I'm just back from a contractor who cleans solar parks in dry country. They want a truck that carries its own water and washes rows of panels from the service track with a powered arm. One person drives and works it. We would build 30 a year.

**The work**
- Panels stand on both sides of the tracks, fixed at 35° and rising away from the truck. The glass is 2.4 m long up the slope, with its middle 1.6 m above the track.
- The driver keeps about half a metre between the truck's side and the panels' lower edge.
- Washing speed is 3 km/h, over stony gravel.
- The dust must soak for at least 4 seconds before it is rinsed off.
- The panel maker allows soft brushes, or water at up to 30 bar.
- An arm that catches a panel frame must give way, not be dragged through the row.
- It needs at least 7 m³ of water and 90 minutes' washing on a fill. It refills from ponds through a DN65 hose in 15 minutes.

**The truck**
- They supply a 16 t 4x2 chassis with crawl gearbox and 24 V supply. Its frame is 860 mm wide, with the top 1,060 mm above ground. The wheelbase is 3,950 mm, and the cab's back is 3,650 mm ahead of the rear axle. The rear axle may carry 11.5 t.
- On the road: 2.55 m wide and 4 m high at most, with side guards to UN R73.
- Emergency stops in the cab and within reach from the ground on both sides.

Their depot has a welder, a pillar drill and hand tools. Wearing parts must be changeable there.

**Cost aim:** €50,000 to build, without the chassis.

We are an ordinary vehicle-body works: welding, painting, lathes, presses, mills, saws, folding, plate rolling and laser cutting. Outside firms offer castings, forgings, mouldings, gears, extrusions, hydraulics and electronics.

**Design reasoning**

**Where the spray has to stand**

I start with brush or spray. A wheel on the panel side that climbs a 30 mm stone lifts a brush at the middle of the glass, 2.73 m from the truck's middle, by 30 × (2.73 + 0.90) / 1.81 = 60 mm. A brush would need a floating mount and pressure control to follow that. A 25° flat fan wets 135 mm at 305 mm from the glass and 177 mm at 400 mm, so nozzles 120 mm apart overlap over a 95 mm band. Spray wins on cost and on risk to the glass. Whether 70.4 / (50 × 2.4) = 0.59 L/m² lifts caked dust must be tried on soiled glass before release.

Eleven nozzles on each of two pipes, end to end up the slope, wet 2 × 1,260 + 135 = 2,655 mm, against 2,400 mm of glass.

Soaking for 4 s at 0.83 m/s takes 3.3 m of track. One arm would need a rack at least that wide, hung at full reach. I use two arms instead. The front one carries one line and wets the glass. The rear one carries three lines, 700 mm apart, and rinses. From the front line to the first rear line is 5,520 − 1,150 = 4,370 mm, or 5.2 s. Both arms share column, boom and cylinders, which helps the cost.

With the nozzles 350 mm off the glass, the rack's pin must stand 2.42 m from the truck's middle and 2.04 m up. The front crane stands on the centre line. The rear one stands 300 mm left, to leave width for steps and a walkway, so it needs 2.12 m on the left and 2.72 m on the right. A fixed boom can't do both. An elbow could, but the driver would have to work two joints together to change one distance. A telescope does most of it with one lever, and lift and tilt only need a small trim. With 750 mm of stroke the rear pin covers 2.09 to 2.87 m at that height, and the front one 2.38 to 3.14 m.

**What bends and what turns**

The sections are S355 hollow section: 160 x 120 x 5, 120 x 80 x 5 and 100 x 60 x 4. I estimate the rear rack at 86 kg with its water and the jets' push. With the boom fully out, the moment at the lift lug is about 2.9 kN m, and the outer tube's section modulus is 120,000 mm³, which gives 24 MPa. The middle tube at the mouth takes about 1.7 kN m on 59,000 mm³, or 29 MPa. S355 yields at 355 MPa, but jolts, a caught rack's side pull and weld fatigue must still be worked out.

*Lift.* The load is about 4 kN m at the boom's pin. The 63 mm cylinder pushes 3,117 mm² × 14 MPa = 44 kN, and its shortest lever, at the top of its travel, is 491 mm. That is 21 kN m. The boom moves from 24° down to 14° up.

*Reach.* At full stroke the tubes still overlap by 500 mm. Pad friction and the slope ask about 2.6 kN. The 50/28 cylinder pulls 1,348 mm² × 7 MPa = 9.4 kN. Flat acetal pads on shims take up the tubes' tolerance and the wear.

*Tilt.* The rack's weight lies within about 150 mm of its pin, so it asks 86 × 9.81 × 0.15 = 0.13 kN m. The 40/25 cylinder pulls 10.7 kN on a lever of at least 95 mm, which is 1.0 kN m.

*Slew.* One cylinder on a lever can't swing a boom through the 180° from side to side, so I buy a toothed ball slewing ring and a 30:1 worm gearbox. The motor's 32 N m becomes 32 × 30 × 0.45 = 430 N m at the pinion, and × 87/17 × 0.95 = 2.1 kN m at the ring. On a 10% cross slope the boom asks about 0.4 kN m. The worm holds the boom still. A friction limiter slips at 500 N m, which is 0.9 to 1.2 kN at the rack's pin. The rear boom can then swing back 45°. At its shortest working reach that is 1.5 m at the rack's pin, or 1.8 s of driving, before it meets its stop. Lower on the rack it is less.

*Travel.* Rolling on soft gravel at 8% asks 16,000 × 9.81 × 0.08 × 0.522 = 6.6 kN m at the wheels. The crawl gear gives 25 kN m.

**Water, oil and weight**

A round tank of the same section would be about 1.93 m in diameter and stand 530 mm higher, just where the booms must lie for travel. So the tank is a rounded rectangle, 2,350 x 1,400 mm. Its 4 mm S235 plates are rolled to large radii, and two ribbed baffles stand over saddles. An open DN100 standpipe spills everything above 7.9 m³. The outlet lies in a sump, so the pump can use all but about 0.3 m³.

The 88 nozzles pass 0.8 L/min each, 70 L/min in all. At 3 MPa that is 3.5 kW of water, and two oil flows of 15 L/min at 14 MPa are 7 kW. A separate 13 kW diesel drives both pumps, so spray and boom speed don't depend on the truck's engine speed. At a usual 85% the pumps take 12.4 kW of it, too near in hot air, so the oil's relief must drop to 10 MPa, for 10 kW. Lift and tilt can spare that. An electromagnetic clutch stops the water pump at low water while the booms still move.

The spray pipes are stainless 304, because rust flakes would block the nozzles.

**Thirty a year**

Thirty trucks don't pay for casting patterns or many dies. Structural pieces are laser-cut, sawn, folded and welded. Only the tank heads need a press tool. Welding pulls plates out of true, so the slewing ring's seats are milled afterwards, and the holes of lugs and hubs are bored in line. Cylinder parts are turned around stock seals. Pins are 25 or 40 mm. Those at moving joints run in bronze bushes, and most are held by a keeper with two M6 screws, so the depot can change them with hand tools.

Slewing rings, gearboxes, motors, valves, pumps and lamps are bought. A rotary joint would allow endless slewing, but washing both sides needs only 270° at the rear and 210° at the front. Stops under the turntable replace the joint. Hoses mustn't twist along themselves, so each needs a swivel coupling in its pedestal, which isn't in the model yet. Along each boom the hoses hang in a free loop that opens as the boom extends. The tilt hoses' loop starts at bulkhead unions, so it can be changed by itself.

The tank is welded up with its subframe, painted, and lowered onto the chassis with oak strips screwed under it, where U-bolts hold it. Pedestals follow, then the rear enclosure, and the power pack is lowered into it. Then each crane is built up in turn: column, boom, lift cylinder, rack and tilt cylinder. Hoses go on last. The enclosure's side panels hook over their rails and come off for service.

**Against the brief**

- Glass length: met, 2.66 m wetted. Slope: met, 35° + 24° of boom = 59° of the tilt's 105°.
- Half a metre from the panels: met on both sides, but the band is narrow. The rear boom works no nearer than 0.47 m on the left and no further than 0.65 m on the right. A driver can't hold 0.03 m on gravel, so both tips must be pinned 60 mm deeper, for 0.41 to 0.59 m.
- 3 km/h: met, with 25 kN m at the wheels against 6.6 asked. Soaking: met, 5.2 s.
- 30 bar: not shown. The unloader is set to the limit itself and rises above it as it opens, so it must be set lower by that rise.
- Giving way: missed until the truck brakes by itself. The rear boom swings back, but the driver must stop within 1.8 s (1.7 s with the tip pinned deeper), or sooner if the rack catches near its lower end. Whether the glass survives is to be tested. The front boom swings back towards the tank, so its room is to be tested too. In the crawl gear only, a sensor on each slew must brake the truck once a boom is pushed back, within a distance to be worked out for both booms. How it may work the brake must be settled with the chassis maker.
- Water: met, 7.9 m³. Washing time: met, 7.6 m³ / 70.4 L/min = 108 minutes. Refill: 12 minutes at the fill pump's rated 40 m³/h, to be tested at a real pond, where the suction lift slows it.
- 16 t: 7.7 t empty (an estimate) + 7.9 t + driver = 15.7 t. The rear axle comes to an estimated 11.4 t of 11.5 t. Both are to be tested by weighing the first truck, and the standpipe is cut shorter if need be.
- Chassis fit: met, with rails and hangers set to the 860 mm frame.
- Road width: met, 2,507 mm over the side panels' screws. The beacons stand on the rear rails and reach 2,446 mm. On the side rails they would reach 2,546 mm, and the 4 mm left is less than a welded frame can be trusted to hold. The rear rails also leave the oil reservoir its way in. Road height: met, about 3.5 m with the booms in their rests.
- UN R73: met on guard heights, 500 mm under the lower rail and 270 mm between rails. The rails' rear ends stand 298 mm from the tyre, of 300 allowed, so they must be 20 mm longer. Their front ends need uprights turned 100 mm inwards, which the model lacks. The guards' strength is to be tested.
- Stops: met from the ground, with a button on the enclosure's front wall at each side, 1,150 mm up and 120 mm in. The cab's inside isn't drawn, so its button must still be placed in the driver's reach.
- One person: to be tested. Radio levers and a camera on each boom serve it, but the driver judges distance by eye while steering.
- Depot repair: met with the depot's own tools for pins, pads, seals, hoses and most bushes. For the slewing pinion and ring, and for the bushes at the boom's pin, the column or the boom must be lifted off, and the depot has no crane for that. So a portable gantry with a 500 kg hand hoist comes with the first truck to each depot, and with it these are met too. The heaviest lift is the column with its ring and gearbox, an estimated 220 kg. The highest is the rear boom: 2,770 mm at its pin + 200 to clear the column + 245 to its top + 300 of sling = 3,515 mm, so the hook must reach 3.6 m. With 4 m between the legs, either can be set down beside the truck. The gantry adds to the cost.
- €50,000: not costed, which must be done from suppliers' prices before release. Spray, shared cranes, welded plate and limited slewing serve it.

Two weak spots remain, and safety at both is missed. The booms swing over the tank top, so it has no guard rail, and work up there needs the depot's fall protection. The top must get a folding rail, raised before anyone climbs up, with a switch that holds both booms still meanwhile. Its room under the stowed booms must be worked out, and its weight comes off the water. The exhaust stands in the enclosure's front right corner, so the rear boom must be raised to pass it. A cage must keep boom and hoses off the hot pipe, and withstand the slew's push: 500 × 87/17 = 2.6 kN m, or 1.6 kN at the pipe, 1.56 m from the slew's axis. The pipe's mouth leans over the corner where a leg would stand, so the legs' places and the gas's way out must be worked out.

**Not yet in the model that follows**

- No truck is released without these: braking for a caught boom, the tank-top rail, the exhaust's cage, the hoses' swivels, the side guards' uprights and longer rails, the cab's stop button, the tips' deeper pinning, and the lower settings of unloader and oil relief.

design.py (build123d, millimetres) builds the pieces and their assembly, and ends with product, the parts list, where each made piece names the folder of its shop programs. Its other words: bodies: what moves as one, the first standing still; joins: how the copies of a body hold; joints: a tree, each at 0 in the pose drawn; stops: copies that meet at the end of a range; loops: pins that close a linkage; couples: gears, screws, belts and cables; rolls: how it runs on the floor; cables: drawn only; order: each copy with the way it comes from, and how far; show: about six seconds of the product at work; along: threaded on before the wire is fixed; yearly: how many are made in a year; spec: the ratings, loads, sizes and flows of such a product; drives: what moves each axis; tools: tool points with their payload. Part 1 of 6:

FILE: design.py
"""Solar panel washing truck: a water tanker with two slewing, telescopic spray booms.

x to the right, y forward from the rear panel, z up from the ground. A crane's own x points out along its boom.
"""
import functools
import math
from collections import namedtuple

from build123d import *


Tube = namedtuple("Tube", "w h wall")  # rectangular hollow section, or a channel: back, leg, wall
Pipe = namedtuple("Pipe", "d wall")
Thread = namedtuple("Thread", "d pitch")
Ram = namedtuple("Ram", "bore rod outside stroke tail lip speed")  # lip: the radial section of its seals; speed: mm/s at full lever
Crane = namedtuple("Crane", "name x y table droop out inserted tilt lines slew stowed")

# Threads and clearance holes
M10_FINE, M12_FINE, M14_FINE, M18_FINE, M36_FINE = Thread(10, 1), Thread(12, 1), Thread(14, 1.5), Thread(18, 1.5), Thread(36, 2)
G1_4, G3_4, G1_1_4 = Thread(13.157, 1.337), Thread(26.441, 1.814), Thread(41.91, 2.309)  # ISO 228 pipe threads
CLEAR = {3: 3.4, 4: 4.5, 5: 5.5, 6: 6.6, 8: 9, 10: 11, 12: 13.5, 16: 17.5}
HEXAGON = {5: (8, 3.5, 4.7), 6: (10, 4, 5.2), 8: (13, 5.3, 6.8), 10: (16, 6.4, 8.4), 12: (18, 7.5, 10.8), 16: (24, 10, 14.8), 20: (30, 12.5, 18)}  # flats, head, nut
NYLON_RING = {6: 1.8, 10: 3, 16: 4.8, 20: 6}  # what a self-locking nut stands higher
HOSE_BORE = {14: 8, 28: 19, 34: 25, 42: 32}  # by the hose's outside
SUNK_HEAD_D = 13.44  # ISO 10642, M6
WELD_GAP = 0.4  # on a diameter, where one piece is welded into another
RUN = 0.05  # running clearance, taken off the pin
PRESS, CLOSE_IN = 0.08, 0.06  # interference of a bush, and what its bore shrinks by as it is pressed in

# Chassis: a 16 t 4x2 truck
REAR_AXLE, WHEELBASE, LENGTH = 2430, 3950, 7810
FRONT_AXLE = REAR_AXLE + WHEELBASE
WHEEL_R, TYRE_W, RIM_R, RIM_OFFSET, HUB_R = 522, 295, 286, 165, 140
REAR_TRACK, FRONT_TRACK, AXLE_RATIO = 1806, 1862, 6.33
RAIL, RAIL_X, RAIL_TOP, RAIL_START = Tube(250, 75, 7), 430, 1060, 150
RAIL_BOTTOM = RAIL_TOP - RAIL.w
CAB_BACK, CAB_W, CAB_FLOOR, CAB_ROOF = 6080, 2300, 1120, 2720
PROP_FRONT = 5300
FILL_PUMP_AT, BATTERY_AT, RAIL_BOLTS = (RAIL_X, 4720, 935), (RAIL_X, 3925, 935), GridLocations(200, 120, 2, 2)
BATTERY_POSTS = ((90, -250, -165), (130, -250, -195))

# Subframe
CUSHION, CUSHION_SCREWS, CUSHION_SINK = (60, 20), (300, 2600), 1
SUB, SUB_L = Tube(140, 60, 6), 5800
SUB_TOP = RAIL_TOP + CUSHION[1] + SUB.w
SUB_Z = SUB_TOP - SUB.w / 2
CROSS, CROSS_Y = Tube(80, 60, 4), (790, 2450, 4000, 5190)
U_BOLT_Y, U_BOLT_SPAN, U_BOLT_H, U_BOLT_THREAD = (1170, 3250, 4250, 5070), 94, 455, 60  # 15 kN a leg
U_PLATE, U_SEAT_W, STIFFENER_T = (140, 50, 15), 36, 8
FRAME = Tube(40, 40, 3)
OUTRIGGER_L, WING_Y, GUARD_Y = 810, (2130, 2730), (3600, 5000, 5570)
WING_W, WING_T, WING_R, WING_LINE = 680, 2, 3, ((380, 0), (680, -360), (680, -570))
WING_FLANGE_H, WING_FLANGE_T, WING_FLANGE_R = 50, 3, 100  # along both edges, beside the tyres
GUARD, GUARD_START, GUARD_L, GUARD_Z, GUARD_POST_L = Tube(30, 100, 2), 3250, 2350, (550, 920), 660  # UN R73: 500 over the road, 270 between the rails
RUNG, RUNG_L = Tube(30, 30, 2), 370
LADDER_X, LADDER_Y, LADDER_PITCH, LADDER_RUNGS = RAIL_X + FRAME.w, GUARD_Y[1], 255, 5  # it stands on the outrigger ahead of the tank
LADDER_L = LADDER_PITCH * (LADDER_RUNGS + 1)

# Tank: crowned top, bottom and sides, joined by round corners
TANK_W, TANK_H, TANK_Z, TANK_Y = 2350, 1400, 2010, 1225
CROWN_R, CORNER_R, SIDE_R, SHELL_T = 4500, 450, 2400, 4
COURSE, COURSES = 1150, 3
SHELL_L = COURSE * COURSES
HEAD_T, HEAD_FLANGE, KNUCKLE_R, DISH_R, DISH_W = 5, 15, 40, 2000, 400
DISH_SLOPE = math.degrees(math.asin((DISH_W - KNUCKLE_R) / (DISH_R - KNUCKLE_R)))
HEAD_DEPTH = HEAD_FLANGE + DISH_R - (DISH_R - KNUCKLE_R) * math.cos(math.radians(DISH_SLOPE))
MANHOLE_D, NECK_H, NECK_SUNK, MANHOLE_FLANGE_D, MANHOLE_PCD, MANHOLE_BOLTS, MANHOLE_T = 500, 100, 20, 590, 550, 8, 10
GASKET_T = 3
SOCKET_D, SOCKET_L, SOCKET_AT = 55, 30, (775, 975)  # float switch and return
# The outlet lies in the rear wall of a sump, 230 under the level at which the float switch beside it opens. The water comes in at
# the sump's front, so that the tank's floor roofs the outlet against vortices
SUMP_W, SUMP_L, SUMP_DEPTH, SUMP_R, SUMP_AT = 240, 260, 195, 5, 560
SUMP_MOUTH_D, SUMP_MOUTH_AT, OUTLET_H, OUTLET_RISE = 140, SUMP_AT + 50, 45, 20
VALVE_SWITCH = (55, -50, 31)  # where the lead leaves the tank valve's limit switch
GAUGE_AT = 3385  # the sight tube's socket
FILL_PIPE, FILL_PIPE_L = Pipe(76.1, 3.6), 90  # DN65
SADDLE_AT, SADDLE_T, SADDLE_W, DOUBLER_T, DOUBLER_W = (175, 1225, 2225, 3275), 8, 1480, 6, 120
SADDLE_RIB = (150, 95, 8)  # it takes the water's push in braking
BAFFLE_AT, CRAWL_D, BAFFLE_PORT_D = SADDLE_AT[1:3], 500, 120  # each baffle stands over a saddle
TANK_RIB_X, TANK_RIB_T, HEAD_RIB_H, BAFFLE_RIB_H, BAFFLE_RIB_L = 300, 8, 120, 80, 1350  # two inside each head and on each baffle
# An open standpipe, DN100, spills what lies over 7.9 m3. With that and the driver the truck weighs under 16 t, and its rear axle
# carries under 11.5 t; it passes the fill pump's 40 m3/h with 70 of head, so the tank never comes under pressure
OVERFLOW, FULL_LEVEL, OVERFLOW_L = Pipe(114.3, 3.6), 1010, 1070
OVERFLOW_AT = BAFFLE_AT[0] + BAFFLE_RIB_H + OVERFLOW.d / 2
GRAB_X, GRAB_AT, GRAB_D, GRAB_SPAN, GRAB_H, GRAB_R = (440, 650), 200, 16, 200, 110, 40
GRAB_PAD_RIM = 30
CATWALK_L, CATWALK_LIP = 2620, 50  # from the ladder's head to the manhole
CATWALK_LOOPS = ((130, 1150, 2070), (1150, 2070))  # along its inner and its outer edge, clear of the front rack's swing
CATWALK_AT, CATWALK_BRACKET_T = (*BAFFLE_AT, 3400), 6

# Rear enclosure
BODY_W, BODY_D, BODY_BOTTOM, BODY_TOP, PANEL_T = 2500, 1100, 760, 1720, 2
BODY_X = BODY_W / 2 - PANEL_T
BEAM_H, BEAM_LEG, BEAM_T, BEAM_R = 210, 60, 4, 5
BEAM_TOP = BODY_BOTTOM + BEAM_H
SILL_Z, SILL_START = BODY_BOTTOM + BEAM_T, 12
FLOOR_Z, FLOOR_T = SILL_Z + FRAME.h, 4
STEP_LEFT, STEP_TOP, STEP_Z = -65, 1886, (1255, 1550)
STEP_RIGHT = STEP_LEFT + RUNG_L
SCREEN_X, SCREEN_TOP = -580, 1875  # the raised part of the left panel
LANDING_D, LANDING_LIP, LANDING_T, LANDING_R = 170, 60, 3, 4
WALKWAY_X, WALKWAY_W, WALKWAY_END, WALKWAY_FOOT, WALKWAY_BRACKET_T = 35, 300, 1090, 160, 8  # from the landing to the tank
WALKWAY_L = WALKWAY_END - LANDING_D - PANEL_T
HOSE_CLAMP_X, HOSE_CLAMP_Z, HOSE_CLAMP_H = (70, 300), 1965, 21  # they hold the rear water hose on the tank's head, beyond the walkway's end
HANDRAIL, HANDRAIL_TOP, HANDRAIL_D, HANDRAIL_R = Pipe(26.9, 2.6), 2200, 320, 70
HANGER_Y, HANGER_W, HANGER_T, HANGER_BOLT_Z = (200, 950), 100, 10, (935, SUB_Z)  # near the rear beam and the front sill, which carry the wells
SHIM_T = 2  # between hanger and rail, changed to suit the frame
WELL_X = RAIL_X + SHIM_T + HANGER_T
RIVET_NUT, PANEL_SCREW_Z = (9, 14), (1010, 1325, 1640)  # M6, for the side panels, which come off for service
SIDE_L, SIDE_Y = BODY_D - PANEL_T, (BODY_D + PANEL_T) / 2
HOOK_Y, HOOK_W, HOOK_LIP, HOOK_PLAY = 350, 100, 18, 1  # a side panel hangs on its rail while its screws are out
PULL, PULL_Y, PULL_Z, PULL_RIM, PULL_WALL = (110, 36, 25), 250, 1300, 6, 2
TAIL_LAMP, TAIL_LAMP_X, TAIL_LAMP_Z, TAIL_LAMP_SCREWS = (290, 110, 18), 860, 860, 260
ARROW_X, ARROW_Z, ARROW = (930, 1025, 1120), 1635, (44, 120, 48)  # stroke, height, sweep
BEACON_X, BEACON_D, BEACON_FOOT, BEACON_H = 1178, 90, 75, 105  # on the rear rails, well inside the road width

# Power pack, reservoir and relay box in the enclosure
ENGINE_X, ENGINE_Y, ENGINE_FEET, CRANK_H, BELL_Y, GEAR_PUMP_Y = 845, 365, GridLocations(300, 280, 2, 2), 175, 260, -170
CLUTCH_L, CLUTCH_LEAD = 75, (-115, 38, 0)  # between engine and water pump, which stands still unless a boom sprays
SKID, SKID_L, MOUNT_D, MOUNT_H, MOUNT_SPAN = Tube(80, 40, 5), 700, 50, 45, 620
SKID_Y = (-200, 575)  # the weight of engine and pumps lies midway between the mounts
MOUNTS, BEARER_L = [Pos(x, y) for x in (-MOUNT_SPAN / 2, MOUNT_SPAN / 2) for y in SKID_Y], SKID_Y[1] - SKID_Y[0] + SKID.w
ENGINE_Z = FLOOR_Z + FLOOR_T + MOUNT_H + SKID.wall + SKID.h
# The tail pipe stands in the enclosure's front right corner and blows outward and forward, away from the hose loop of a boom that
# washes on the right. A flexible steel hose joins it to the shaking engine's silencer
EXHAUST, EXHAUST_R, EXHAUST_LEGS, EXHAUST_BEND, EXHAUST_TURN = Pipe(35, 2), 90, (140, 130, 135), 42, 45  # legs: under the stay, over it, and past the bend
EXHAUST_STAY, SILENCER_OUTLET = (100, 6), (150, 270, 420)
BELL_BOLTS, GEAR_PUMP_BOLTS = PolarLocations(135, 4, 45), GridLocations(106, 0, 2, 1)
SAE_A_PILOT, SAE_A_SHAFT, CRANK_END, BELL_PILOT = (82.55, 6), (15.88, 30), (25.4, 70), (160, 5)  # diameter and length
PUMP_INLET, PUMP_OUTLET = (-215, 200, -70), (-215, 200, 70)
WATER_PORTS, BYPASS_PORT = ((-35, -125, 125), (-35, -70, 125)), (35, 80, 55)
WATER_UNION_AT, WATER_UNION_RISE, WATER_STAY = (720, 1800), 36, (60, 170, 5)  # the hose from the shaking pump is anchored here
SUCTION_D = 42
SUCTION_Z = ENGINE_Z + CRANK_H + PUMP_INLET[2] - 10 - SUCTION_D / 2
STRAINER_X, STRAINER_OUT, STRAINER_PORT, STRAINER_FOOT_T, STRAINER_BOLTS = 1000, 160, 90, 5, GridLocations(130, 60, 2, 2)  # outside, where its bowl comes off freely
GEAR_PUMP_PORTS = ((0, 80, 35), (-14, 80, 80), (14, 80, 80))  # suction, then one outlet for each crane
GROMMET_D, GROMMET_LIP = 56, 3
OIL_TANK, OIL_TANK_T, OIL_TANK_R, OIL_LID_T, OIL_FOOT, OIL_TANK_AT = (400, 400, 280), 3, 4, 4, 65, (-850, 440)
OIL_FEET, OIL_PORTS, OIL_TANK_Z, OIL_LEVEL, DRAIN_HOLE_D = GridLocations(490, 300, 2, 2), (-130, 0, 130), 20, 240, 70
OIL_RIM, OIL_MOUTH, OIL_RIM_T, OIL_RIM_Z = 450, 370, 8, OIL_TANK_Z + OIL_TANK[2]
OIL_LID_Z, OIL_LID_BOLTS = OIL_RIM_Z + OIL_RIM_T + GASKET_T, [at for at in GridLocations(142, 142, 4, 4) if at.position.length > OIL_MOUTH / 2]
BOX, BOX_T, BOX_R, BOX_LID_LIP, BOX_AT = (400, 260, 90), 1.5, 2, 30, (-850, 1480)
BOX_SCREWS, BOX_LID_SCREWS, BOX_LID_SCREW_Z = GridLocations(360, 220, 2, 2), (-80, 80), 74
LID_PLAY, LID_GAP, LID_FOAM = 0.3, 4, (6, 12)  # the foam, thickness and width, is squeezed by a third
GLAND_X, GLAND_Z = [38 * k - 171 for k in range(10)], 35
BOARD, BOARD_HOLES, BOARD_AT, STANDOFF = (160, 110, 1.6), GridLocations(150, 100, 2, 2), ((-90, -35), (90, -35)), 10
PLUGS = {"supply": (-58, -45), "coils": (-5, -45), "engine": (50, -45), "receiver": (25, 47), "camera": (-12, 45), "stop": (-58, 45)}  # on each board
RECEIVER_AT, RECEIVER_SCREWS = (-60, 75), GridLocations(150, 0, 2, 1)
SAFETY_RELAY, SAFETY_RELAY_AT, SAFETY_RELAY_SCREWS = (100, 91, 22.5), (100, 74), GridLocations(116, 0, 2, 1)
STOP_X, STOP_Z, STOP_D = 1130, 1150, 22.5  # one on each bulkhead, in reach from the ground
WORK_SWITCH_Z, WORK_SWITCH_L, WORK_SWITCH_PITCH = 1050, 50, 24  # under the left stop button
AERIAL_AT, AERIAL_H, AERIAL_STUD = (-1185, 1650), 350, 16  # outside the left bulkhead, in sight of the cab along the tank

# The two cranes as they stand: slew axis, height of the turntable, the boom's droop, the slider's travel,
# how deep the red section is pinned, the angle between rack and boom, the rack's lines of pipe, the slew's range,
# and the slew and rise at which the boom lies in its rest. The rear boom washes at 0 or -180; from either it can give way
# 45 degrees rearward, which takes a snagged rack 1950 back and 800 off the panels
LINE_PITCH = 700
REAR = Crane("rear", -300, 450, 1960, 17.5, 650, 460, 54.5, (-LINE_PITCH, 0, LINE_PITCH), (-225, 45), (-104, 8))
FRONT = Crane("front", 0, 5520, 1840, 9.5, 650, 220, 43, (0,), (-15, 195), (76, 10))
CRANES = (REAR, FRONT)

# Boom rests. For travel both booms lie side by side over the tank, drawn in, their racks in line with them, the rear one first. Each is pulled
# down between the horns of its cradle, where a strap through the slots ties it and a switch tells the driver so. The truck is then
# 3500 high and nothing stands out over its sides or ends; the front crane's stops keep it off the cab, and its tail passes the cab at over 100
REST, REST_GAP, CLEAT, CLEAT_Z = Tube(80, 60, 4), 50, (200, 8), 2280
CRADLE_W, CRADLE_L, CRADLE_X, CRADLE_T, CRADLE_R, CRADLE_HORN, CRADLE_FLARE = 116, 116, 20, 6, 6, 62, 65
STRAP_SLOT, STRAP_AT, REST_PAD, REST_SWITCH_X, REST_SWITCH_L, REST_SWITCH_GAP = (38, 8), 44, (76, 100, 10), 56, 50, 3

# Pedestal and slewing ring, with heights from the turntable's top
FOOT, FOOT_BOLTS, HOSE_HOLE_D = (870, 500, 20), [(x, y) for x in (-395, 395) for y in (-220, -160, 160, 220)], 110
POST, GUSSET, LONG_GUSSET, DECK_D, DECK_T, DECK_BORE = Pipe(220, 10), (135, 300, 10), (590, 300, 10), 430, 25, 190
ACCESS_D, ACCESS_ANGLE = 30, 75  # slewing brings each screw of the inner ring over one of two holes in the deck
TABLE_D, TABLE_T, SKIRT_H, SKIRT_T = 634, 25, 112, 3
SEAT, TABLE_SEAT_D, DECK_SEAT_D = 3, 340, 456  # each ring lies on a face and round a spigot that are cut after welding
SPIGOT_PLAY = 0.2  # on the diameter: it takes 0.07 of the gears' backlash
TABLE_TOOLING, DECK_TOOLING = GridLocations(150, 80, 2, 2), PolarLocations(130, 4, 30)  # the holes by which they are held for that
PAN_D, PAN_BORE, PAN_T, PAN_HOLE_D, PAN_GAP, PAN_SCREWS = 626, 310, 3, 40, 1, 6  # it shuts the gear guard from below
GUARD_SEAM, GUARD_PORT_D, GUARD_PORT_ANGLE = 90, 50, 200  # the teeth are greased through a plugged port beside the pinion
RING_H, RING_STEP, RACE_D, RING_BORE, INNER_PCD, OUTER_PCD, RING_BOLTS = 50, 8, 330, 220, 270, 380, 12
INNER_BOLTS = PolarLocations(INNER_PCD / 2, RING_BOLTS, 180 / RING_BOLTS)  # clear of the column's sides
RING_NIPPLES = PolarLocations(INNER_PCD / 2, 2, 90)  # on the turntable, each side of the column, over the inner ring's ports to the race
EAR_ANGLE, FINGER_W, FINGER_T, FINGER_GAP, SLEW_STOP_R = 20, 45, 25, 4, 280
RING_Z = SEAT - TABLE_T - RING_STEP - RING_H
DECK_Z = RING_Z + SEAT - DECK_T
MODULE, RING_TEETH, PINION_TEETH, BACKLASH, ROOT_R = 5, 87, 17, 0.4, 2.7
PINION_X = -MODULE * (RING_TEETH + PINION_TEETH) / 2
PINION_GAP = 3  # between its teeth and the deck
PINION_Z, PINION_H = RING_Z + PINION_GAP, RING_H - PINION_GAP
SPLINES, PINION_BORE, SPLINE_D, SPLINE_W, SPLINE_R = 8, 32, 38, 6, 0.5  # ISO 14 spline 8 x 32 x 38
WORM_RATIO, WORM_X, WORM_Z, WORM_D, MOTOR_FACE, MOTOR_SHAFT_D = 30, -90, 75, 40, -100, 25
WHEEL_D, WHEEL_SHAFT_D, GEARBOX_D = 138, 45, 170
GEARBOX_SPIGOT_D, GEARBOX_FOOT_T, GEARBOX_BOLTS = 70, 12, [(x, y) for x in (-5, 35) for y in (-120, 120)]
MOTOR_BOLTS, MOTOR_FLANGE_T = GridLocations(106, 0, 2, 1), 14  # SAE A two-bolt flange

# Column
COLUMN_BACK, COLUMN_TOE, COLUMN_GAP, COLUMN_T, COLUMN_HEAD_R = -190, 260, 141, 10, 75
PIVOT = (-115, 810)
HEAD_PLATE_Z, HEAD_PLATE_T, HEAD_PLATE_INSET = 735, 8, 5  # it doubles each side round the boom's pin
WEB_T, WEB_H, WEB_INSET, BACK_INSET, HOSE_WINDOW = 8, 690, 12, 20, (100, 130, 300)
TOE_PIN = (300, 40)
BANK_Z, BANK_SCREWS, BANK_SECTIONS = 555, GridLocations(226, 70, 2, 2), (-66, -22, 22, 66)  # slew, lift, tilt, reach
BANK_H, BANK_PORT_Y, BANK_PORT_L, FLOW_REGULATOR_L = 75, 20, 30, 70
TILT_PORTS = [Pos(BANK_SECTIONS[2], y, BANK_H) for y in (-BANK_PORT_Y, BANK_PORT_Y)]

# Pins, bushes and lugs
MAIN_PIN_D, PIN_D, PIN_NOSE, PIN_TAIL, GREASE_D, GREASE_AT = 40, 25, 2, 13, 4, 8
KEEPER, KEEPER_PITCH, KEEPER_DEPTH = (20, 56, 5), 36, 3.5
PIN_HEAD_D, PIN_HEAD_T, PIN_END_PLAY = 32, 4, 0.5
MAIN_BUSH, TIP_BUSH, BUSH_FLANGE_T = (46, 40, 58), (30, 25, 38), 2  # outside, length, flange
LUG_T, LUG_GAP, LUG_R, LUG_BASE, LUG_H = 10, 26, 32, 110, 50
LUG_Y = (LUG_GAP + LUG_T) / 2
BOSS_D = 35

# Boom: x along it from the pivot; its axis lies BOOM_Z above the pivot
BOOM, BOOM_START, BOOM_END, BOOM_Z = Tube(120, 160, 5), -80, 1440, 165
BOOM_TOP, BOOM_UNDER = BOOM_Z + BOOM.h / 2, BOOM_Z - BOOM.h / 2
CHEEK_T, CHEEK_L, CHEEK_LOBE, HUB_D = 8, 240, -120, 70
HUB_L = BOOM.w + 2 * CHEEK_T
LIFT_PIN, SPARE_LUG_X = (535, BOOM_UNDER - LUG_H), 280
LUG_PAD = (160, 100, 12)  # it leads the lift cylinder's 44 kN into the tube's side walls
BOOM_LUG_H = LUG_H - LUG_PAD[2]
BRIDGE_W, BRIDGE_H, BRIDGE_T, BRIDGE_R = 100, 75, 4, 5
COLLAR_T, COLLAR_RIM, COLLAR_PLAY, GUIDE_W, GUIDE_H, GUIDE_X = 10, 15, 0.2, 80, 36, (-30, 1130)
LINER_T, LINER_LIP = 2, 5  # rubber edging in the hose arches and the holes of foot, turntable and column
BOOM_HOSES, HOSE_LIFT = ((-8, 28), (14, 14), (29, 14)), 1  # place and diameter of the water hose and both tilt hoses on the boom's top
HOSE_TIE, HOSE_TIE_BITE, HOSE_TIE_TAIL, HOSE_TIE_X = (8, 1), 0.5, 55, -74  # it bundles them at the boom's root
UNION_AT, UNION_TURN, UNION_PITCH, UNION_L, UNION_BRACKET = (1270, 62, 17), 28, 30, 100, (90, 34, 5)  # the tilt hoses' loop is anchored here, and is changed apart from the rest
REACH_PIN_X, REACH_DROP = -20, 6  # the reach cylinder lies below the axis, to make room for its ports
REACH_TAILS = (165, 195)  # its valve's two tubes end in unions behind the boom
# Flat wear pads on all four faces. Each lies on a pack of shims, 0 to 4 thick, which takes up the tubes' tolerance and the wear
PAD_L, TAIL_PAD_W, MOUTH_PAD_W, PAD_SHIM, PAD_PLAY, PAD_CHAMFER, PAD_SCREWS = 100, 80, 25, 2, 0.3, 2, (-30, 0, 30)
SEAM_GROOVE = (24, 2.5)  # for the weld seam inside the boom
SLIDER, SLIDER_L, SLIDER_HOME = Tube(80, 120, 5), 1350, 190
MOUTH_PAD_X, TAIL_PAD_X, PAD_T = BOOM_END - 65, 55, (BOOM.h - SLIDER.h) / 2 - BOOM.wall - PAD_SHIM - PAD_PLAY
PAD_SINK, PAD_SINK_D, PAD_WASHER = 8.8, 17, (15, 5.3, 1.2)  # ISO 7093 washer
LOCK_X, HORN_T, HORN_TIP = (1180, 1300), 6, (-170, 145)
TIP, TIP_L, TIP_PIN_X, TIP_HUB_D, TIP_CAP_T = Tube(60, 100, 4), 1280, 1240, 45, 3
TIP_HOLES = sorted(x - SLIDER_L + crane.inserted for x in LOCK_X for crane in CRANES)
DRAIN_R = 8  # notches in the plates that shut boom and tip
PACKING = (440, 80, 4)
TILT_TAB = (TIP_PIN_X - 585, TIP.h / 2 + LUG_H)

# Cylinders: z along the axis from the base pin
LIFT, REACH, TILT = Ram(63, 35, 75, 350, 20, 4, 75), Ram(50, 28, 60, 750, 16, 3, 100), Ram(40, 25, 50, 230, 16, 2.5, 25)
DEAD = 240  # pin to pin when shut, less the stroke
EYE_L, EYE_R, EYE_T, EYE_FOOT, EYE_BORE = 50, 26, 25, 40, 30
EYE_SPIGOT, EYE_SOCKET, WELD_BEVEL = (11.9, 8), (12, 10), 5  # rod and cap are centred in their eyes, and bevelled for the weld
CAP_T, CAP_PILOT, TAIL_L, PISTON_L, GLAND_L, GLAND_HEAD = 10, 4, 62, 36, 43, 12
BARREL_Z = EYE_L + CAP_T
ROD_Z = BARREL_Z + CAP_PILOT
SHOULDER_Z = ROD_Z + TAIL_L
FINE, RELIEF, BARREL_THREAD_L, BARREL_RELIEF, BARREL_LEAD_IN = 1.5, 3, 17, 4, (1.4, 2)
TAIL_THREAD_L, TAIL_RING_Z, TAIL_GROOVE = 27, 46, (1.5, 3)  # a 2 mm O-ring between rod and piston, squeezed by a quarter
GLAND_NOSE, GLAND_LAND, O_RING_Z, O_RING_GROOVE, SPANNER_HOLE = 11, 26, 16.5, (2.4, 4), (4, 6)
ROD_SEAL, WIPER = (33, 6), (50.5, 5)  # middle and width of their grooves
WIPER_GROOVE, WIPER_MOUTH, WIPER_H = 8, 6, 8  # ISO 6195 type A: the groove's and the mouth's diameter over the rod's
PISTON_SEAL_W, WEAR_RING, WEAR_RING_Z = 6, (1.5, 6), (7, 29)
PORT_D, PORT_BOSS_D, PORT_BOSS_H, PORT_SEAT, BASE_PORT, VALVE_TAIL = 6, 22, 12, 1.5, 15, 25
LIFT_ELBOW_AT, LIFT_ELBOW_Z, LIFT_ELBOW_TURN, FERRULE_L = ((5, -9), (27, 9)), 44, -28, 55  # the lift hoses leave upward, along the column's front
OIL_MPA, REACH_MPA = 14, 7
TILT_SPACER_L = 19.5

# Rack: x up the pipes, z away from the glass, from the tilt pin
RACK_GAP, RACK_CHEEK_T, RACK_CHEEK_R, CRANK, CRANK_ANGLE = 65, 10, 45, 150, 35
CRANK_PIN = (CRANK * math.cos(math.radians(CRANK_ANGLE)), CRANK * math.sin(math.radians(CRANK_ANGLE)))
BAR_X, BAR_Z, SHORT_BAR_L = (-130, 270), -65, 170
SPINE, SPINE_L, TIE, TIE_X = Tube(30, 30, 3), 1560, Tube(20, 20, 2), -760
SPINE_Z = BAR_Z - (FRAME.h + SPINE.h) / 2
LONG_BAR_L = 2 * LINE_PITCH + FRAME.w
SLEEVE, SLEEVE_L, SLEEVE_X, SLEEVE_SLOT = Pipe(55, 10), 60, (120, 720), 24
SPRAY_PIPE, PIPE_START, PIPE_L, PLUG_THREAD = Pipe(33.7, 4.5), 30, 1300, 14
PIPE_Z = SPINE_Z - (SPINE.h + SLEEVE.d) / 2
SLEEVE_PLAY = (SLEEVE.d - SPRAY_PIPE.d) / 2 - SLEEVE.wall
WATER_BOSS_D, WATER_BOSS_H, WATER_HOLE_D, PORT_STUD = 19, 13, 8, 10  # a welded boss gives each G1/4 port its full thread
PORT_Z = SPRAY_PIPE.d / 2 + WATER_BOSS_H
NOZZLE_X, INLET_X, INLET_TURN = [60 + 120 * k for k in range(11)], 840, 30  # a 25 degree fan wets 135 to 180 at 305 to 400 from the glass
MANIFOLD_L, MANIFOLD_PORTS = {3: 300, 1: 230}, {3: (-105, 62, 105), 1: (62,)}  # by the number of lines
MANIFOLD_RISE, MANIFOLD_FOOT, MANIFOLD_FOOT_Y = 75, (28, 8), 35  # high enough over its bar for the inlet elbow to be screwed in
MANIFOLD_Z = BAR_Z + FRAME.h / 2 + MANIFOLD_RISE

BOTTOM = (Align.CENTER, Align.CENTER, Align.MIN)
TOP = (Align.CENTER, Align.CENTER, Align.MAX)


# ---------------------------------------------------------------- shapes that many pieces share
def polar(radius, angle, centre=(0, 0)):
    return centre[0] + radius * math.cos(math.radians(angle)), centre[1] + radius * math.sin(math.radians(angle))


def bearing(a, b):
    """The direction from a to b, in degrees."""
    return math.degrees(math.atan2(b[1] - a[1], b[0] - a[0]))


def corner_angle(a, b, opposite):
    """The angle between the sides a and b of a triangle."""
    return math.degrees(math.acos((a * a + b * b - opposite * opposite) / (2 * a * b)))


def tangent(point, centre, radius, side):
    """Where a line from the point touches the circle, on its left (1) or right (-1) as seen from the centre."""
    return polar(radius, bearing(centre, point) + side * math.degrees(math.acos(radius / math.dist(point, centre))), centre)


def block(x0, x1, y0, y1, z0, z1):
    return Solid.make_box(x1 - x0, y1 - y0, z1 - z0, Plane((x0, y0, z0)))


def rod(d, start, end):
    line = Vector(end) - Vector(start)
    return Solid.make_cylinder(d / 2, line.length, Plane(start, z_dir=line))


def hexagon(flats, z0, z1):
    with BuildPart() as part:
        with BuildSketch(Plane.XY.offset(z0)):
            RegularPolygon(flats / 2, 6, major_radius=False)
        extrude(amount=z1 - z0)
    return part.part


def ring(outside, inside, length, edge=0):
    """A plain ring along z from 0, its edges broken."""
    with BuildPart() as part:
        Cylinder(outside / 2, length, align=BOTTOM)
        Hole(inside / 2)
        if edge:
            chamfer(part.edges().filter_by(GeomType.CIRCLE), edge)
    return part.part


def box_tube(size, length, holes=(), start=0):
    """A hollow section along x, with cross holes (x, diameter) along y."""
    with BuildPart() as part:
        with BuildSketch(Plane.YZ.offset(start)):
            RectangleRounded(size.w, size.h, 2 * size.wall)
            RectangleRounded(size.w - 2 * size.wall, size.h - 2 * size.wall, size.wall, mode=Mode.SUBTRACT)
        extrude(amount=length)
        for x, d in holes:
            with Locations(Plane.XZ * Pos(x, 0)):
                Hole(d / 2)
    return part.part


def channel(size, length):
    """A channel along x: its back on z = 0, its legs up."""
    with BuildPart() as part:
        with BuildSketch(Plane.YZ):
            Rectangle(size.w, size.h, align=(Align.CENTER, Align.MIN))
            with Locations((0, size.wall)):
                Rectangle(size.w - 2 * size.wall, size.h, align=(Align.CENTER, Align.MIN), mode=Mode.SUBTRACT)
        extrude(amount=length)
    return part.part


def round_tube(size, length, start=0):
    with BuildPart() as part:
        with BuildSketch(Plane.YZ.offset(start)):
            Circle(size.d / 2)
            Circle(size.d / 2 - size.wall, mode=Mode.SUBTRACT)
        extrude(amount=length)
    return part.part


def parallel(line, distance):
    """The corners of a line that runs this far to the left of the given one."""
    points = [Vector(p) for p in line]
    normals = [(b - a).normalized().rotate(Axis.Z, 90) for a, b in zip(points, points[1:])]
    pairs = zip([normals[0], *normals], [*normals, normals[-1]])
    return [p + (m + n) * (distance / (1 + m.dot(n))) for p, (m, n) in zip(points, pairs)]


def folded(plane, outside, thickness, radius, width):
    """Sheet folded along the outside line, which turns left at each corner; its width lies evenly about the plane."""
    points, inside = [Vector(p) for p in outside], parallel(outside, thickness)
    with BuildPart() as part:
        with BuildSketch(plane):
            with BuildLine():
                FilletPolyline(*points, radius=radius + thickness)
                FilletPolyline(*inside, radius=radius)
                Line(points[0], inside[0])
                Line(points[-1], inside[-1])
            make_face()
        extrude(amount=width / 2, both=True)
    return part.part


def u_fold(plane, back, leg, thickness, radius, width):
    return folded(plane, [(-back / 2, leg), (-back / 2, 0), (back / 2, 0), (back / 2, leg)], thickness, radius, width)


def bent_rod(points, radius, d, wall=0):
    with BuildPart() as part:
        with BuildLine() as path:
            FilletPolyline(*points, radius=radius)
        with BuildSketch(Plane(points[0], z_dir=Vector(points[1]) - Vector(points[0]))):
            Circle(d / 2)
            if wall:
                Circle(d / 2 - wall, mode=Mode.SUBTRACT)
        sweep(path=path.wire())
    return part.part


def rolled_ring(inside, thickness, height):
    """A strip rolled into a ring, with the root gap of its butt weld."""
    with BuildPart() as part:
        with BuildSketch(Plane.XZ):
            with Locations((inside / 2, 0)):
                Rectangle(thickness, height, align=Align.MIN)
        revolve(axis=Axis.Z, revolution_arc=seam_angle(inside))
    return part.part


def seam_angle(inside):
    return 360 - math.degrees(1 / (inside / 2))


def keeper_offset(d):
    return d / 2 - KEEPER_DEPTH + KEEPER[0] / 2


def pin_holes(d, angle):
    """A pin's bore, and the two M6 threads of its keeper, which lies toward the angle."""
    with BuildSketch() as sketch:
        Circle(d / 2)
        with Locations(*[polar(side * KEEPER_PITCH / 2, angle + 90, polar(keeper_offset(d), angle)) for side in (-1, 1)]):
            Circle(6 / 2)
    return sketch.sketch


def gear_outline(teeth, backlash=0):
    """Involute teeth of 20 degrees, one of them on +x."""
    pitch_r = MODULE * teeth / 2
    base_r, root_r, tip_r = pitch_r * math.cos(math.radians(20)), pitch_r - 1.25 * MODULE, pitch_r + MODULE

    def half(r):
        involute = [math.tan(a) - a for a in (math.radians(20), math.acos(min(base_r / r, 1)))]
        return math.degrees((math.pi * MODULE / 2 - backlash) / (2 * pitch_r) + involute[0] - involute[1])

    foot_r = max(base_r, root_r)
    radii = [foot_r + (tip_r - foot_r) * (k / 5) ** 1.5 for k in range(6)]
    edges = []
    for k in range(teeth):
        at, step = 360 * k / teeth, 360 / teeth
        rising, falling = ([polar(r, at + side * half(r)) for r in radii] for side in (-1, 1))
        edges += [Edge.make_spline([Vector(p) for p in flank]) for flank in (rising, falling)]
        edges.append(Edge.make_three_point_arc(rising[-1], polar(tip_r, at), falling[-1]))
        gap = [polar(root_r, at + half(root_r)), polar(root_r, at + step / 2), polar(root_r, at + step - half(root_r))]
        edges.append(Edge.make_three_point_arc(*gap))
        if foot_r > root_r:
            edges += [Edge.make_line(falling[0], gap[0]), Edge.make_line(gap[2], polar(foot_r, at + step - half(foot_r)))]
    return Face(Wire(edges))


# ---------------------------------------------------------------- standard parts
def make_bolt(d, length):
    """ISO 4017."""
    flats, head, _ = HEXAGON[d]
    with BuildPart() as part:
        add(hexagon(flats, 0, head))
        Cylinder(d / 2, length, align=TOP)
    return part.part


def make_cap_screw(d, length):
    """ISO 4762."""
    with BuildPart() as part:
        Cylinder({3: 5.5, 4: 7, 5: 8.5, 6: 10, 16: 24}[d] / 2, d, align=BOTTOM)
        Cylinder(d / 2, length, align=TOP)
        add(hexagon({3: 2.5, 4: 3, 5: 4, 6: 5, 16: 14}[d], 0.45 * d, d), mode=Mode.SUBTRACT)
    return part.part


def make_button_screw(length):
    """ISO 7380, M6."""
    with BuildPart() as part:
        Cone(10.5 / 2, 6 / 2, 3.3, align=BOTTOM)
        Cylinder(6 / 2, length, align=TOP)
        add(hexagon(4, 1.2, 3.3), mode=Mode.SUBTRACT)
    return part.part


def make_sunk_screw(length):
    """ISO 10642, M6."""
    with BuildPart() as part:
        Cone(6 / 2, SUNK_HEAD_D / 2, (SUNK_HEAD_D - 6) / 2, align=TOP)
        Cylinder(6 / 2, length, align=TOP)
        add(hexagon(4, -2.5, 0), mode=Mode.SUBTRACT)
    return part.part


def make_nut(d, thin=False):
    """ISO 10511 with its nylon ring, or ISO 4035."""
    flats, _, height = HEXAGON[d]
    with BuildPart() as part:
        add(hexagon(flats, 0, d / 2 if thin else height))
        if not thin:
            Cylinder(0.45 * flats, height + NYLON_RING[d], align=BOTTOM)
        Hole(d / 2)
    return part.part


def make_lock_nut(d, flats):
    with BuildPart() as part:
        add(hexagon(flats, 0, 5))
        Hole(d / 2)
    return part.part


def make_clinch_nut():
    with BuildPart() as part:
        Cylinder(8.7 / 2, 2, align=BOTTOM)
        Cylinder(6.4 / 2, 0.9, align=TOP)
        Hole(5 / 2)
    return part.part


def make_rivet_nut():
    # its flush head and the bulge behind the wall are left off
    with BuildPart() as part:
        Cylinder(RIVET_NUT[0] / 2, RIVET_NUT[1], align=TOP)
        Hole(6 / 2)
    return part.part


def make_cable_gland():
    with BuildPart() as part:
        add(hexagon(19, 0, 3.5))
        Cylinder(16 / 2, 8, align=TOP)
        Cylinder(15.2 / 2, 25, align=BOTTOM)
        add(rod(21.2, (0, 0, 5.5), (0, 0, 20)))
        Hole(10 / 2)
    return part.part


def make_grease_nipple():
    """DIN 71412 A, M10 x 1."""
    with BuildPart() as part:
        Cylinder(M10_FINE.d / 2, 5.5, align=TOP)
        add(hexagon(11, 0, 4))
        Cylinder(6.5 / 2, 10, align=BOTTOM)
    return part.part


def fitting(thread, length, flats, height):
    """The threaded stud and the hexagon that every screwed fitting has."""
    with BuildPart() as part:
        Cylinder(thread.d / 2, length, align=TOP)
        add(hexagon(flats, 0, height))
    return part.part


def make_plug():
    return fitting(G3_4, PLUG_THREAD - 2, 30, 10)


def make_nozzle():
    """Body, cap nut and tip: the tip is turned until its fan lies along the pipe, and the cap nut then clamps it."""
    with BuildPart() as part:
        add(fitting(G1_4, PORT_STUD, 17, 5))
        Cylinder(11 / 2, 20, align=BOTTOM)
        add(hexagon(19, 7, 15))
        add([rod(6, (0, 0, -PORT_STUD), (0, 0, 17)), block(-6, 6, -0.5, 0.5, 16, 20)], mode=Mode.SUBTRACT)
    return part.part


def make_water_boss():
    """Its saddle lies on a pipe along x."""
    with BuildPart() as part:
        add(ring(WATER_BOSS_D, G1_4.d, PORT_Z))
        Cylinder(SPRAY_PIPE.d / 2, 2 * WATER_BOSS_D, rotation=(0, 90, 0), mode=Mode.SUBTRACT)
    return part.part


def make_hose_union():
    """A bulkhead union with a crimped ferrule at each end; its hexagon stands on z = 0."""
    with BuildPart() as part:
        add(fitting(M18_FINE, 16, 22, 8))
        Cylinder(17 / 2, UNION_L)
        add(hexagon(19, 13, 25))
        Hole(14 / 2)
    return part.part


def make_water_union():
    """A bulkhead union with a crimped ferrule at each end; its hexagon stands on z = 0."""
    with BuildPart() as part:
        add(fitting(M36_FINE, 16, 41, 10))
        Cylinder(32 / 2, UNION_L)
        add(hexagon(36, 14, 30))
        Hole(HOSE_BORE[28] / 2)
    return part.part


def hose_tail(thread, length, flats, hose):
    with BuildPart() as part:
        add(fitting(thread, length, flats, 8))
        Cylinder(hose / 2 + 2, 8 + 1.6 * hose, align=BOTTOM)
        Hole(HOSE_BORE[hose] / 2)
    return part.part


def elbow(thread, length, flats, hose):
    """A hose elbow; its ferrule points along +x."""
    z, bore = 10 + hose / 2, HOSE_BORE[hose]
    with BuildPart() as part:
        add(fitting(thread, length, flats, 7))
        Cylinder(hose / 2, z + hose / 2 + 3, align=BOTTOM)
        add(rod(hose + 4, (0, 0, z), (2.4 * hose, 0, z)))
        add([rod(bore, (0, 0, -length), (0, 0, z + bore / 2 + 1)), rod(bore - 0.5, (0, 0, z), (2.4 * hose, 0, z))], mode=Mode.SUBTRACT)
    return part.part


def make_banjo():
    with BuildPart() as part:
        Cylinder(M14_FINE.d / 2, 9, align=TOP)
        Cylinder(PORT_BOSS_D / 2, 10, align=BOTTOM)
        add([hexagon(17, 10, 13), rod(9, (0, 0, 5), (30, 0, 5))])
        add([rod(5, (0, 0, -9), (0, 0, 8)), rod(4, (0, 0, 5), (30, 0, 5))], mode=Mode.SUBTRACT)
    return part.part


def counterbalance_block():
    with BuildPart() as part:
        Cylinder(M14_FINE.d / 2, 9, align=TOP)
        add(block(-13, 45, -22, 22, 0, 28))
        add([rod(16, (18, -32, 14), (18, 32, 14)), rod(12, (45, 0, 9), (57, 0, 9))])
        add(rod(5, (0, 0, -9), (0, 0, 12)), mode=Mode.SUBTRACT)
    return part.part


def make_holding_valve(tails=(VALVE_TAIL, VALVE_TAIL)):
    """tails: how far behind its stud each hose union ends."""
    with BuildPart() as part:
        add(counterbalance_block())
        for y, tail in zip((-11, 11), tails):
            add([rod(10, (-tail, y, 17), (-13, y, 17)), Plane((0, y, 17), (0, 0, 1), (-1, 0, 0)) * hexagon(17, tail - 12, tail)])
    return part.part


def lift_elbows():
    """x along each ferrule."""
    return [Pos(*at, LIFT_ELBOW_Z) * Rot(0, 0, LIFT_ELBOW_TURN) for at in LIFT_ELBOW_AT]


def make_lift_valve():
    """Two swivel elbows stand on its outer face."""
    with BuildPart() as part:
        add(counterbalance_block())
        with Locations(*lift_elbows()):
            add([rod(14, (0, 0, -20), (0, 0, 9)), hexagon(17, -20, -10), rod(11, (0, 0, 0), (FERRULE_L, 0, 0)), rod(18, (22, 0, 0), (FERRULE_L, 0, 0))])
    return part.part


def make_flow_regulator():
    """It meters the oil that leaves a tilt port; its hose's ferrule is drawn with it."""
    with BuildPart() as part:
        add(fitting(G1_4, PORT_STUD, 22, FLOW_REGULATOR_L - BANK_PORT_L))
        Cylinder(17 / 2, FLOW_REGULATOR_L, align=BOTTOM)
    return part.part


def make_hose_clamp():
    """DIN 3015, for a hose along x; its weld plate lies on z = 0."""
    with BuildPart() as part:
        Box(30, 64, 3, align=BOTTOM)
        Box(30, 59, 2 * HOSE_CLAMP_H, align=BOTTOM)
        with GridLocations(0, 40, 1, 2):
            add(hexagon(10, 2 * HOSE_CLAMP_H, 2 * HOSE_CLAMP_H + 4))
        add(rod(28, (-15, 0, HOSE_CLAMP_H), (15, 0, HOSE_CLAMP_H)), mode=Mode.SUBTRACT)
    return part.part


def make_hole_liner(thickness):
    """Edging round a hose hole, in a plate that lies on z = 0."""
    with BuildPart() as part:
        with Locations((0, 0, -LINER_T)):
            add(ring(HOSE_HOLE_D + 2 * LINER_LIP, HOSE_HOLE_D - 2 * LINER_T, thickness + 2 * LINER_T))
        add(ring(2 * HOSE_HOLE_D, HOSE_HOLE_D, thickness), mode=Mode.SUBTRACT)
    return part.part


# ---------------------------------------------------------------- the bought chassis
def make_chassis_frame():
    """Rails with crush spacers at the U-bolts, cross members, leaf springs, front axle beam, fuel tank and bumper."""
    # the bought chassis' steering, suspension travel and wheel nuts are left out
    with BuildPart() as part:
        for side in (-1, 1):
            rail = Plane((side * RAIL_X, RAIL_START, RAIL_TOP - RAIL.w / 2), x_dir=(0, 1, 0), z_dir=(-side, 0, 0))
            add(rail * channel(RAIL, LENGTH - RAIL_START - 100))
            with Locations(*[(side * (RAIL_X - RAIL.h / 2), y, RAIL_TOP - RAIL.w / 2) for y in U_BOLT_Y]):
                Box(RAIL.h - 10, 20, RAIL.w - RAIL.wall)
            for axle, x, span, seat in ((REAR_AXLE, 475, 680, WHEEL_R + 80), (FRONT_AXLE, 400, 620, WHEEL_R + 20)):
                with BuildSketch(Plane.YZ.offset(side * x)):
                    Polygon((axle - span, 770), (axle - span, 740), (axle - 110, seat), (axle + 110, seat), (axle + span, 740), (axle + span, 770), (axle, seat + 120), align=None)
                extrude(amount=40, both=True)
                with Locations(*[(side * (x - 5), axle + end * (span - 40), 775) for end in (-1, 1)]):
                    Box(90, 90, 90)
        add([block(-425, 425, y, y + 90, 880, 990) for y in (720, 1450, 3400, 4450, 7550)])
        add(block(-760, 760, FRONT_AXLE - 45, FRONT_AXLE + 45, WHEEL_R - 70, WHEEL_R + 45))
        add(rod(80, (-1090, FRONT_AXLE, WHEEL_R), (1090, FRONT_AXLE, WHEEL_R)))
        add([rod(110, (side * 1060.1, FRONT_AXLE, WHEEL_R), (side * 1090, FRONT_AXLE, WHEEL_R)) for side in (-1, 1)])
        with BuildSketch(Plane.XZ.offset(-3700)):
            with Locations((-810, 740)):
                RectangleRounded(640, 480, 110)
        extrude(amount=-1100)
        add([block(-520, -425, y, y + 60, 830, 900) for y in (3850, 4600)])
        add(block(-1200, 1200, LENGTH - 130, LENGTH, 560, 960))
        add([rod(CLEAR[16], (-500, y, HANGER_BOLT_Z[0]), (500, y, HANGER_BOLT_Z[0])) for y in HANGER_Y], mode=Mode.SUBTRACT)
        with Locations(*[Plane.YZ.offset(RAIL_X) * Pos(y, z) * at for _, y, z in (FILL_PUMP_AT, BATTERY_AT) for at in RAIL_BOLTS]):
            Cylinder(CLEAR[16] / 2, 4 * RAIL.wall, mode=Mode.SUBTRACT)
    return part.part


def cab_side():
    return [(CAB_BACK, CAB_FLOOR), (FRONT_AXLE + 520, CAB_FLOOR), (FRONT_AXLE + 680, 970), (LENGTH - 30, 970), (LENGTH - 30, 1750), (LENGTH - 230, CAB_ROOF), (CAB_BACK, CAB_ROOF)]


def make_cab_glass():
    """Windscreen, door windows and rear window, joined inside the cab."""
    with BuildPart() as part:
        with BuildSketch(Plane.YZ):
            Polygon((LENGTH - 70, 1830), (LENGTH - 40, 1830), (LENGTH - 190, 2560), (LENGTH - 220, 2560), align=None)
        extrude(amount=CAB_W / 2 - 150, both=True)
        for side in (-1, 1):
            with BuildSketch(Plane.YZ.offset(side * (CAB_W / 2 + 2))) as window:
                Polygon((CAB_BACK + 560, 1900), (LENGTH - 230, 1780), (LENGTH - 370, 2520), (CAB_BACK + 560, 2520), align=None)
                fillet(window.vertices(), 60)
            extrude(amount=20, dir=(-side, 0, 0))
        add(block(-600, 600, CAB_BACK - 2, CAB_BACK + 18, 2050, 2450))
        add([block(-CAB_W / 2 + 10, CAB_W / 2 - 10, 7000, 7020, 2200, 2220), block(-10, 10, CAB_BACK + 10, LENGTH - 135, 2200, 2220)])
    return part.part


def make_cab():
    with BuildPart() as part:
        with BuildSketch(Plane.YZ):
            Polygon(*cab_side(), align=None)
        extrude(amount=CAB_W / 2, both=True)
        fillet([e for e in part.edges() if e.center().Z > CAB_FLOOR + 100 and abs(e.center().Z - 1750) > 1], 110)
        add([block(x - 35, x + 35, y, y + 150, RAIL_TOP, CAB_FLOOR + 10) for x in (-395, 395) for y in (CAB_BACK + 120,)])
        add(block(-RAIL_X - 5, RAIL_X + 5, FRONT_AXLE, LENGTH - 90, 900, RAIL_TOP), mode=Mode.SUBTRACT)
        add([block(-650, 650, LENGTH - 45, LENGTH, z, z + 50) for z in (1250, 1350, 1450)], mode=Mode.SUBTRACT)
        add([block(x - 150, x + 150, LENGTH - 50, LENGTH - 15, 1030, 1180) for x in (-860, 860)])
        for side in (-1, 1):
            with BuildSketch(Plane.YZ.offset(side * CAB_W / 2)):  # the door's seam
                with BuildSketch(mode=Mode.PRIVATE) as door:
                    Polygon((CAB_BACK + 480, 1230), (LENGTH - 150, 1230), (LENGTH - 150, 1740), (LENGTH - 330, 2590), (CAB_BACK + 480, 2590), align=None)
                    fillet(door.vertices(), 70)
                add(door.sketch)
                offset(amount=-10, mode=Mode.SUBTRACT)
            extrude(amount=6, both=True, mode=Mode.SUBTRACT)
            with Locations((side * CAB_W / 2, CAB_BACK + 640, 1690)):
                Box(30, 170, 35)
            with BuildSketch(Plane.YZ.offset(side * (CAB_W / 2 - 190))):  # wheel arch and step
                with Locations((FRONT_AXLE, WHEEL_R)):
                    Circle(WHEEL_R + 120)
                    Circle(WHEEL_R + 80, mode=Mode.SUBTRACT)
                    Rectangle(4 * WHEEL_R, 2 * WHEEL_R, align=(Align.CENTER, Align.MAX), mode=Mode.SUBTRACT)
                with Locations((FRONT_AXLE + 915, 760)):
                    Rectangle(560, 440)
                    Rectangle(440, 340, mode=Mode.SUBTRACT)
            extrude(amount=190, both=True)
            add(rod(25, (side * (CAB_W / 2 - 30), LENGTH - 160, 1730), (side * (CAB_W / 2 + 50), LENGTH - 160, 2000)))
            with Locations((side * (CAB_W / 2 + 55), LENGTH - 160, 2120)):
                Box(90, 50, 320)
        add(make_cab_glass(), mode=Mode.SUBTRACT)
    return part.part

def make_driveline():
    """Engine, gearbox, crawl gearbox, and the power take-off with its shaft to the fill pump."""
    with BuildPart() as part:
        add(block(-270, 270, FRONT_AXLE - 50, FRONT_AXLE + 950, 620, 1050))
        add(block(-RAIL_X + RAIL.wall, RAIL_X - RAIL.wall, FRONT_AXLE + 300, FRONT_AXLE + 400, 880, 950))
        add([rod(460, (0, FRONT_AXLE - 300, 810), (0, FRONT_AXLE - 50, 810)), block(-190, 190, PROP_FRONT + 330, FRONT_AXLE - 300, 560, 960)])
        add(block(-160, 160, PROP_FRONT, PROP_FRONT + 330, WHEEL_R - 110, 900))
        add([block(150, 660, PROP_FRONT + 90, PROP_FRONT + 250, 620, 760), rod(50, (RAIL_X + 170, FILL_PUMP_AT[1] + 260, 700), (RAIL_X + 170, PROP_FRONT + 90, 700))])
        add(rod(70.1, (0, PROP_FRONT, WHEEL_R), (0, PROP_FRONT + 150, WHEEL_R)), mode=Mode.SUBTRACT)
    return part.part


def make_prop_shaft():
    with BuildPart() as part:
        add(rod(70, (0, 151, 0), (0, PROP_FRONT - REAR_AXLE + 149.9, 0)))
        add(rod(100, (0, 420, 0), (0, PROP_FRONT - REAR_AXLE - 60, 0)))
        add([rod(150, (0, y, 0), (0, y + 40, 0)) for y in (380.1, PROP_FRONT - REAR_AXLE - 60)])
    return part.part


def make_axle_housing():
    with BuildPart() as part:
        add(rod(150, (-640, 0, 0), (640, 0, 0)))
        Sphere(205)
        add(rod(170, (0, 0, 0), (0, 380, 0)))
        add([block(x - 40, x + 40, -100, 100, 0, 80) for x in (-475, 475)])
        add([rod(70.1, (-640, 0, 0), (640, 0, 0)), rod(301, (-40, 0, 0), (40, 0, 0)), rod(70.1, (0, 0, 0), (0, 380, 0))], mode=Mode.SUBTRACT)
    return part.part


def make_axle_shaft():
    """Half shafts with crown wheel, brake drums and hubs."""
    disc = REAR_TRACK / 2
    with BuildPart() as part:
        add([rod(70, (-disc, 0, 0), (disc, 0, 0)), rod(300, (-39, 0, 0), (39, 0, 0))])
        for side in (-1, 1):
            add(rod(400, (side * 640.1, 0, 0), (side * (disc - 70), 0, 0)))
            add(rod(380, (side * (disc - 70), 0, 0), (side * (disc - 12), 0, 0)))
            add(rod(2 * HUB_R, (side * (disc - 12), 0, 0), (side * (disc + 220), 0, 0)))
    return part.part


def make_front_hub():
    """Along z from the wheel's middle plane."""
    with BuildPart() as part:
        add([rod(380, (0, 0, -170.9), (0, 0, RIM_OFFSET - 12)), rod(2 * HUB_R, (0, 0, RIM_OFFSET - 12), (0, 0, RIM_OFFSET + 45))])
        add([rod(80.1, (0, 0, -180), (0, 0, 129)), rod(112, (0, 0, 129), (0, 0, 165))], mode=Mode.SUBTRACT)
    return part.part


def make_rim():
    """A 22.5 x 9 disc wheel, ten studs on 335."""
    with BuildPart() as part:
        with BuildSketch(Plane.XZ):
            Polygon((RIM_R, -115), (RIM_R, 115), (RIM_R - 14, 115), (RIM_R - 14, 70), (205, RIM_OFFSET), (HUB_R, RIM_OFFSET), (HUB_R, RIM_OFFSET - 12), (198, RIM_OFFSET - 12),
                    (RIM_R - 22, 55), (RIM_R - 22, -100), (RIM_R - 14, -115), align=None)
        revolve(axis=Axis.Z)
        with PolarLocations(335 / 2, 10):
            Hole(13)
        with PolarLocations(236, 5, 18):
            Hole(22)
    return part.part


def make_tyre():
    with BuildPart() as part:
        with BuildSketch(Plane.XZ) as section:
            half = [(RIM_R, 115), (RIM_R + 100, TYRE_W / 2), (WHEEL_R - 70, TYRE_W / 2), (WHEEL_R, TYRE_W / 2 - 20)]
            Polygon(*[(r, -z) for r, z in half], *half[::-1], align=None)
            fillet(section.vertices().filter_by(lambda v: v.X > RIM_R + 1), 30)
            with Locations(*[(WHEEL_R, z) for z in (-75, -25, 25, 75)]):
                Rectangle(28, 12, mode=Mode.SUBTRACT)
        revolve(axis=Axis.Z)
    return part.part


def make_fill_pump():
    """Its bracket lies on x = 0."""
    with BuildPart() as part:
        add(block(0, 15, -130, 130, -330, 90))
        add([rod(270, (170, -230, -235), (170, 20, -235)), block(15, 260, 50, 190, -370, -110), rod(90, (170, 0, -235), (170, 260, -235))])
        add([block(80, 260, -220, -40, -235, -90), rod(FILL_PIPE.d, (-30, -180, -235), (400, -180, -235))])
        with Locations(*[Plane.YZ * at for at in RAIL_BOLTS]):
            Cylinder(CLEAR[16] / 2, 30, mode=Mode.SUBTRACT)
    return part.part


def make_battery():
    """Two batteries in their box, with the main fuse; its bracket lies on x = 0."""
    with BuildPart() as part:
        add([block(0, 15, -130, 130, -300, 90), block(15, 600, -225, 225, -340, -100), block(60, 605, -230, 230, -100, -80)])
        add([rod(22, (x, 0, z), (x, y, z)) for x, y, z in BATTERY_POSTS])
        with Locations(*[Plane.YZ * at for at in RAIL_BOLTS]):
            Cylinder(CLEAR[16] / 2, 30, mode=Mode.SUBTRACT)
    return part.part


# ---------------------------------------------------------------- subframe, wings and guards
def make_cushion():
    with BuildPart() as part:
        Box(SUB_L / 2, *CUSHION, align=(Align.MIN, Align.CENTER, Align.MAX))
        with Locations(*[(x, 0) for x in CUSHION_SCREWS]):
            CounterSinkHole(CLEAR[6] / 2, SUNK_HEAD_D / 2 + CUSHION_SINK, counter_sink_angle=90)
    return part.part


def make_subframe_rail():
    with BuildPart() as part:
        add(channel(SUB, SUB_L))
        with Locations(*[(y - RAIL_START, 0, 0) for y in HANGER_Y]):
            Hole(CLEAR[16] / 2)
        with Locations(*[Plane.XZ * Pos(crane.y + y - RAIL_START, RAIL_X - x) for crane in CRANES for x, y in FOOT_BOLTS if x > 0]):
            Hole(CLEAR[16] / 2)
        with Locations(*[Plane.XZ * Pos(k * SUB_L / 2 + x, CUSHION[0] / 2) for k in (0, 1) for x in CUSHION_SCREWS]):
            Hole(6 / 2)
    return part.part


def make_cross_member():
    return box_tube(CROSS, 2 * (RAIL_X - SUB.wall))


def make_stiffener():
    """It stands in the subframe's channel under each U-bolt."""
    return panel(corners(SUB.wall, SUB.h, SUB.wall - SUB.w / 2, SUB.w / 2 - SUB.wall), STIFFENER_T)


def u_bolt_line():
    """About the centre of its half-round bend."""
    r = U_BOLT_SPAN / 2
    return [(-r, 0, U_BOLT_H), (-r, 0, -r), (r, 0, -r), (r, 0, U_BOLT_H)]


def make_u_bolt():
    r, (start, *_, end) = U_BOLT_SPAN / 2, u_bolt_line()
    with BuildPart() as part:
        with BuildLine() as path:
            Line(start, (-r, 0, 0))
            ThreePointArc((-r, 0, 0), (0, 0, -r), (r, 0, 0))
            Line((r, 0, 0), end)
        with BuildSketch(Plane(start, z_dir=(0, 0, -1))):
            Circle(16 / 2)
        sweep(path=path.wire())
    return part.part


def make_u_bolt_seat():
    """A grooved half-round that fills the U-bolt's bend under the chassis rail."""
    with BuildPart() as part:
        with Locations(Rot(90, 0, 0)):
            Cylinder(U_BOLT_SPAN / 2 - 2, U_SEAT_W)
            Torus(U_BOLT_SPAN / 2, 16 / 2, mode=Mode.SUBTRACT)
        split(bisect_by=Plane.XY, keep=Keep.BOTTOM)
    return part.part


def make_u_bolt_plate():
    with BuildPart() as part:
        with BuildSketch():
            RectangleRounded(*U_PLATE[:2], 8)
            with GridLocations(U_BOLT_SPAN, 0, 2, 1):
                Circle(CLEAR[16] / 2, mode=Mode.SUBTRACT)
        extrude(amount=U_PLATE[2])
    return part.part


def make_outrigger():
    return box_tube(FRAME, OUTRIGGER_L)


def wing_line():
    return [*WING_LINE[::-1], *[(-y, z) for y, z in WING_LINE]]


def make_wing():
    return folded(Plane.YZ, wing_line(), WING_T, WING_R, WING_W)


def make_wing_flange():
    """It carries the wing's hanging ends to the outriggers."""
    outside, inside = wing_line(), parallel(wing_line(), WING_FLANGE_H)
    with BuildPart() as part:
        with BuildSketch(Plane.YZ):
            with BuildLine():
                FilletPolyline(*outside, radius=WING_R + WING_T)
                FilletPolyline(*inside, radius=WING_FLANGE_R)
                Line(outside[0], inside[0])
                Line(outside[-1], inside[-1])
            make_face()
        extrude(amount=WING_FLANGE_T / 2, both=True)
    return part.part
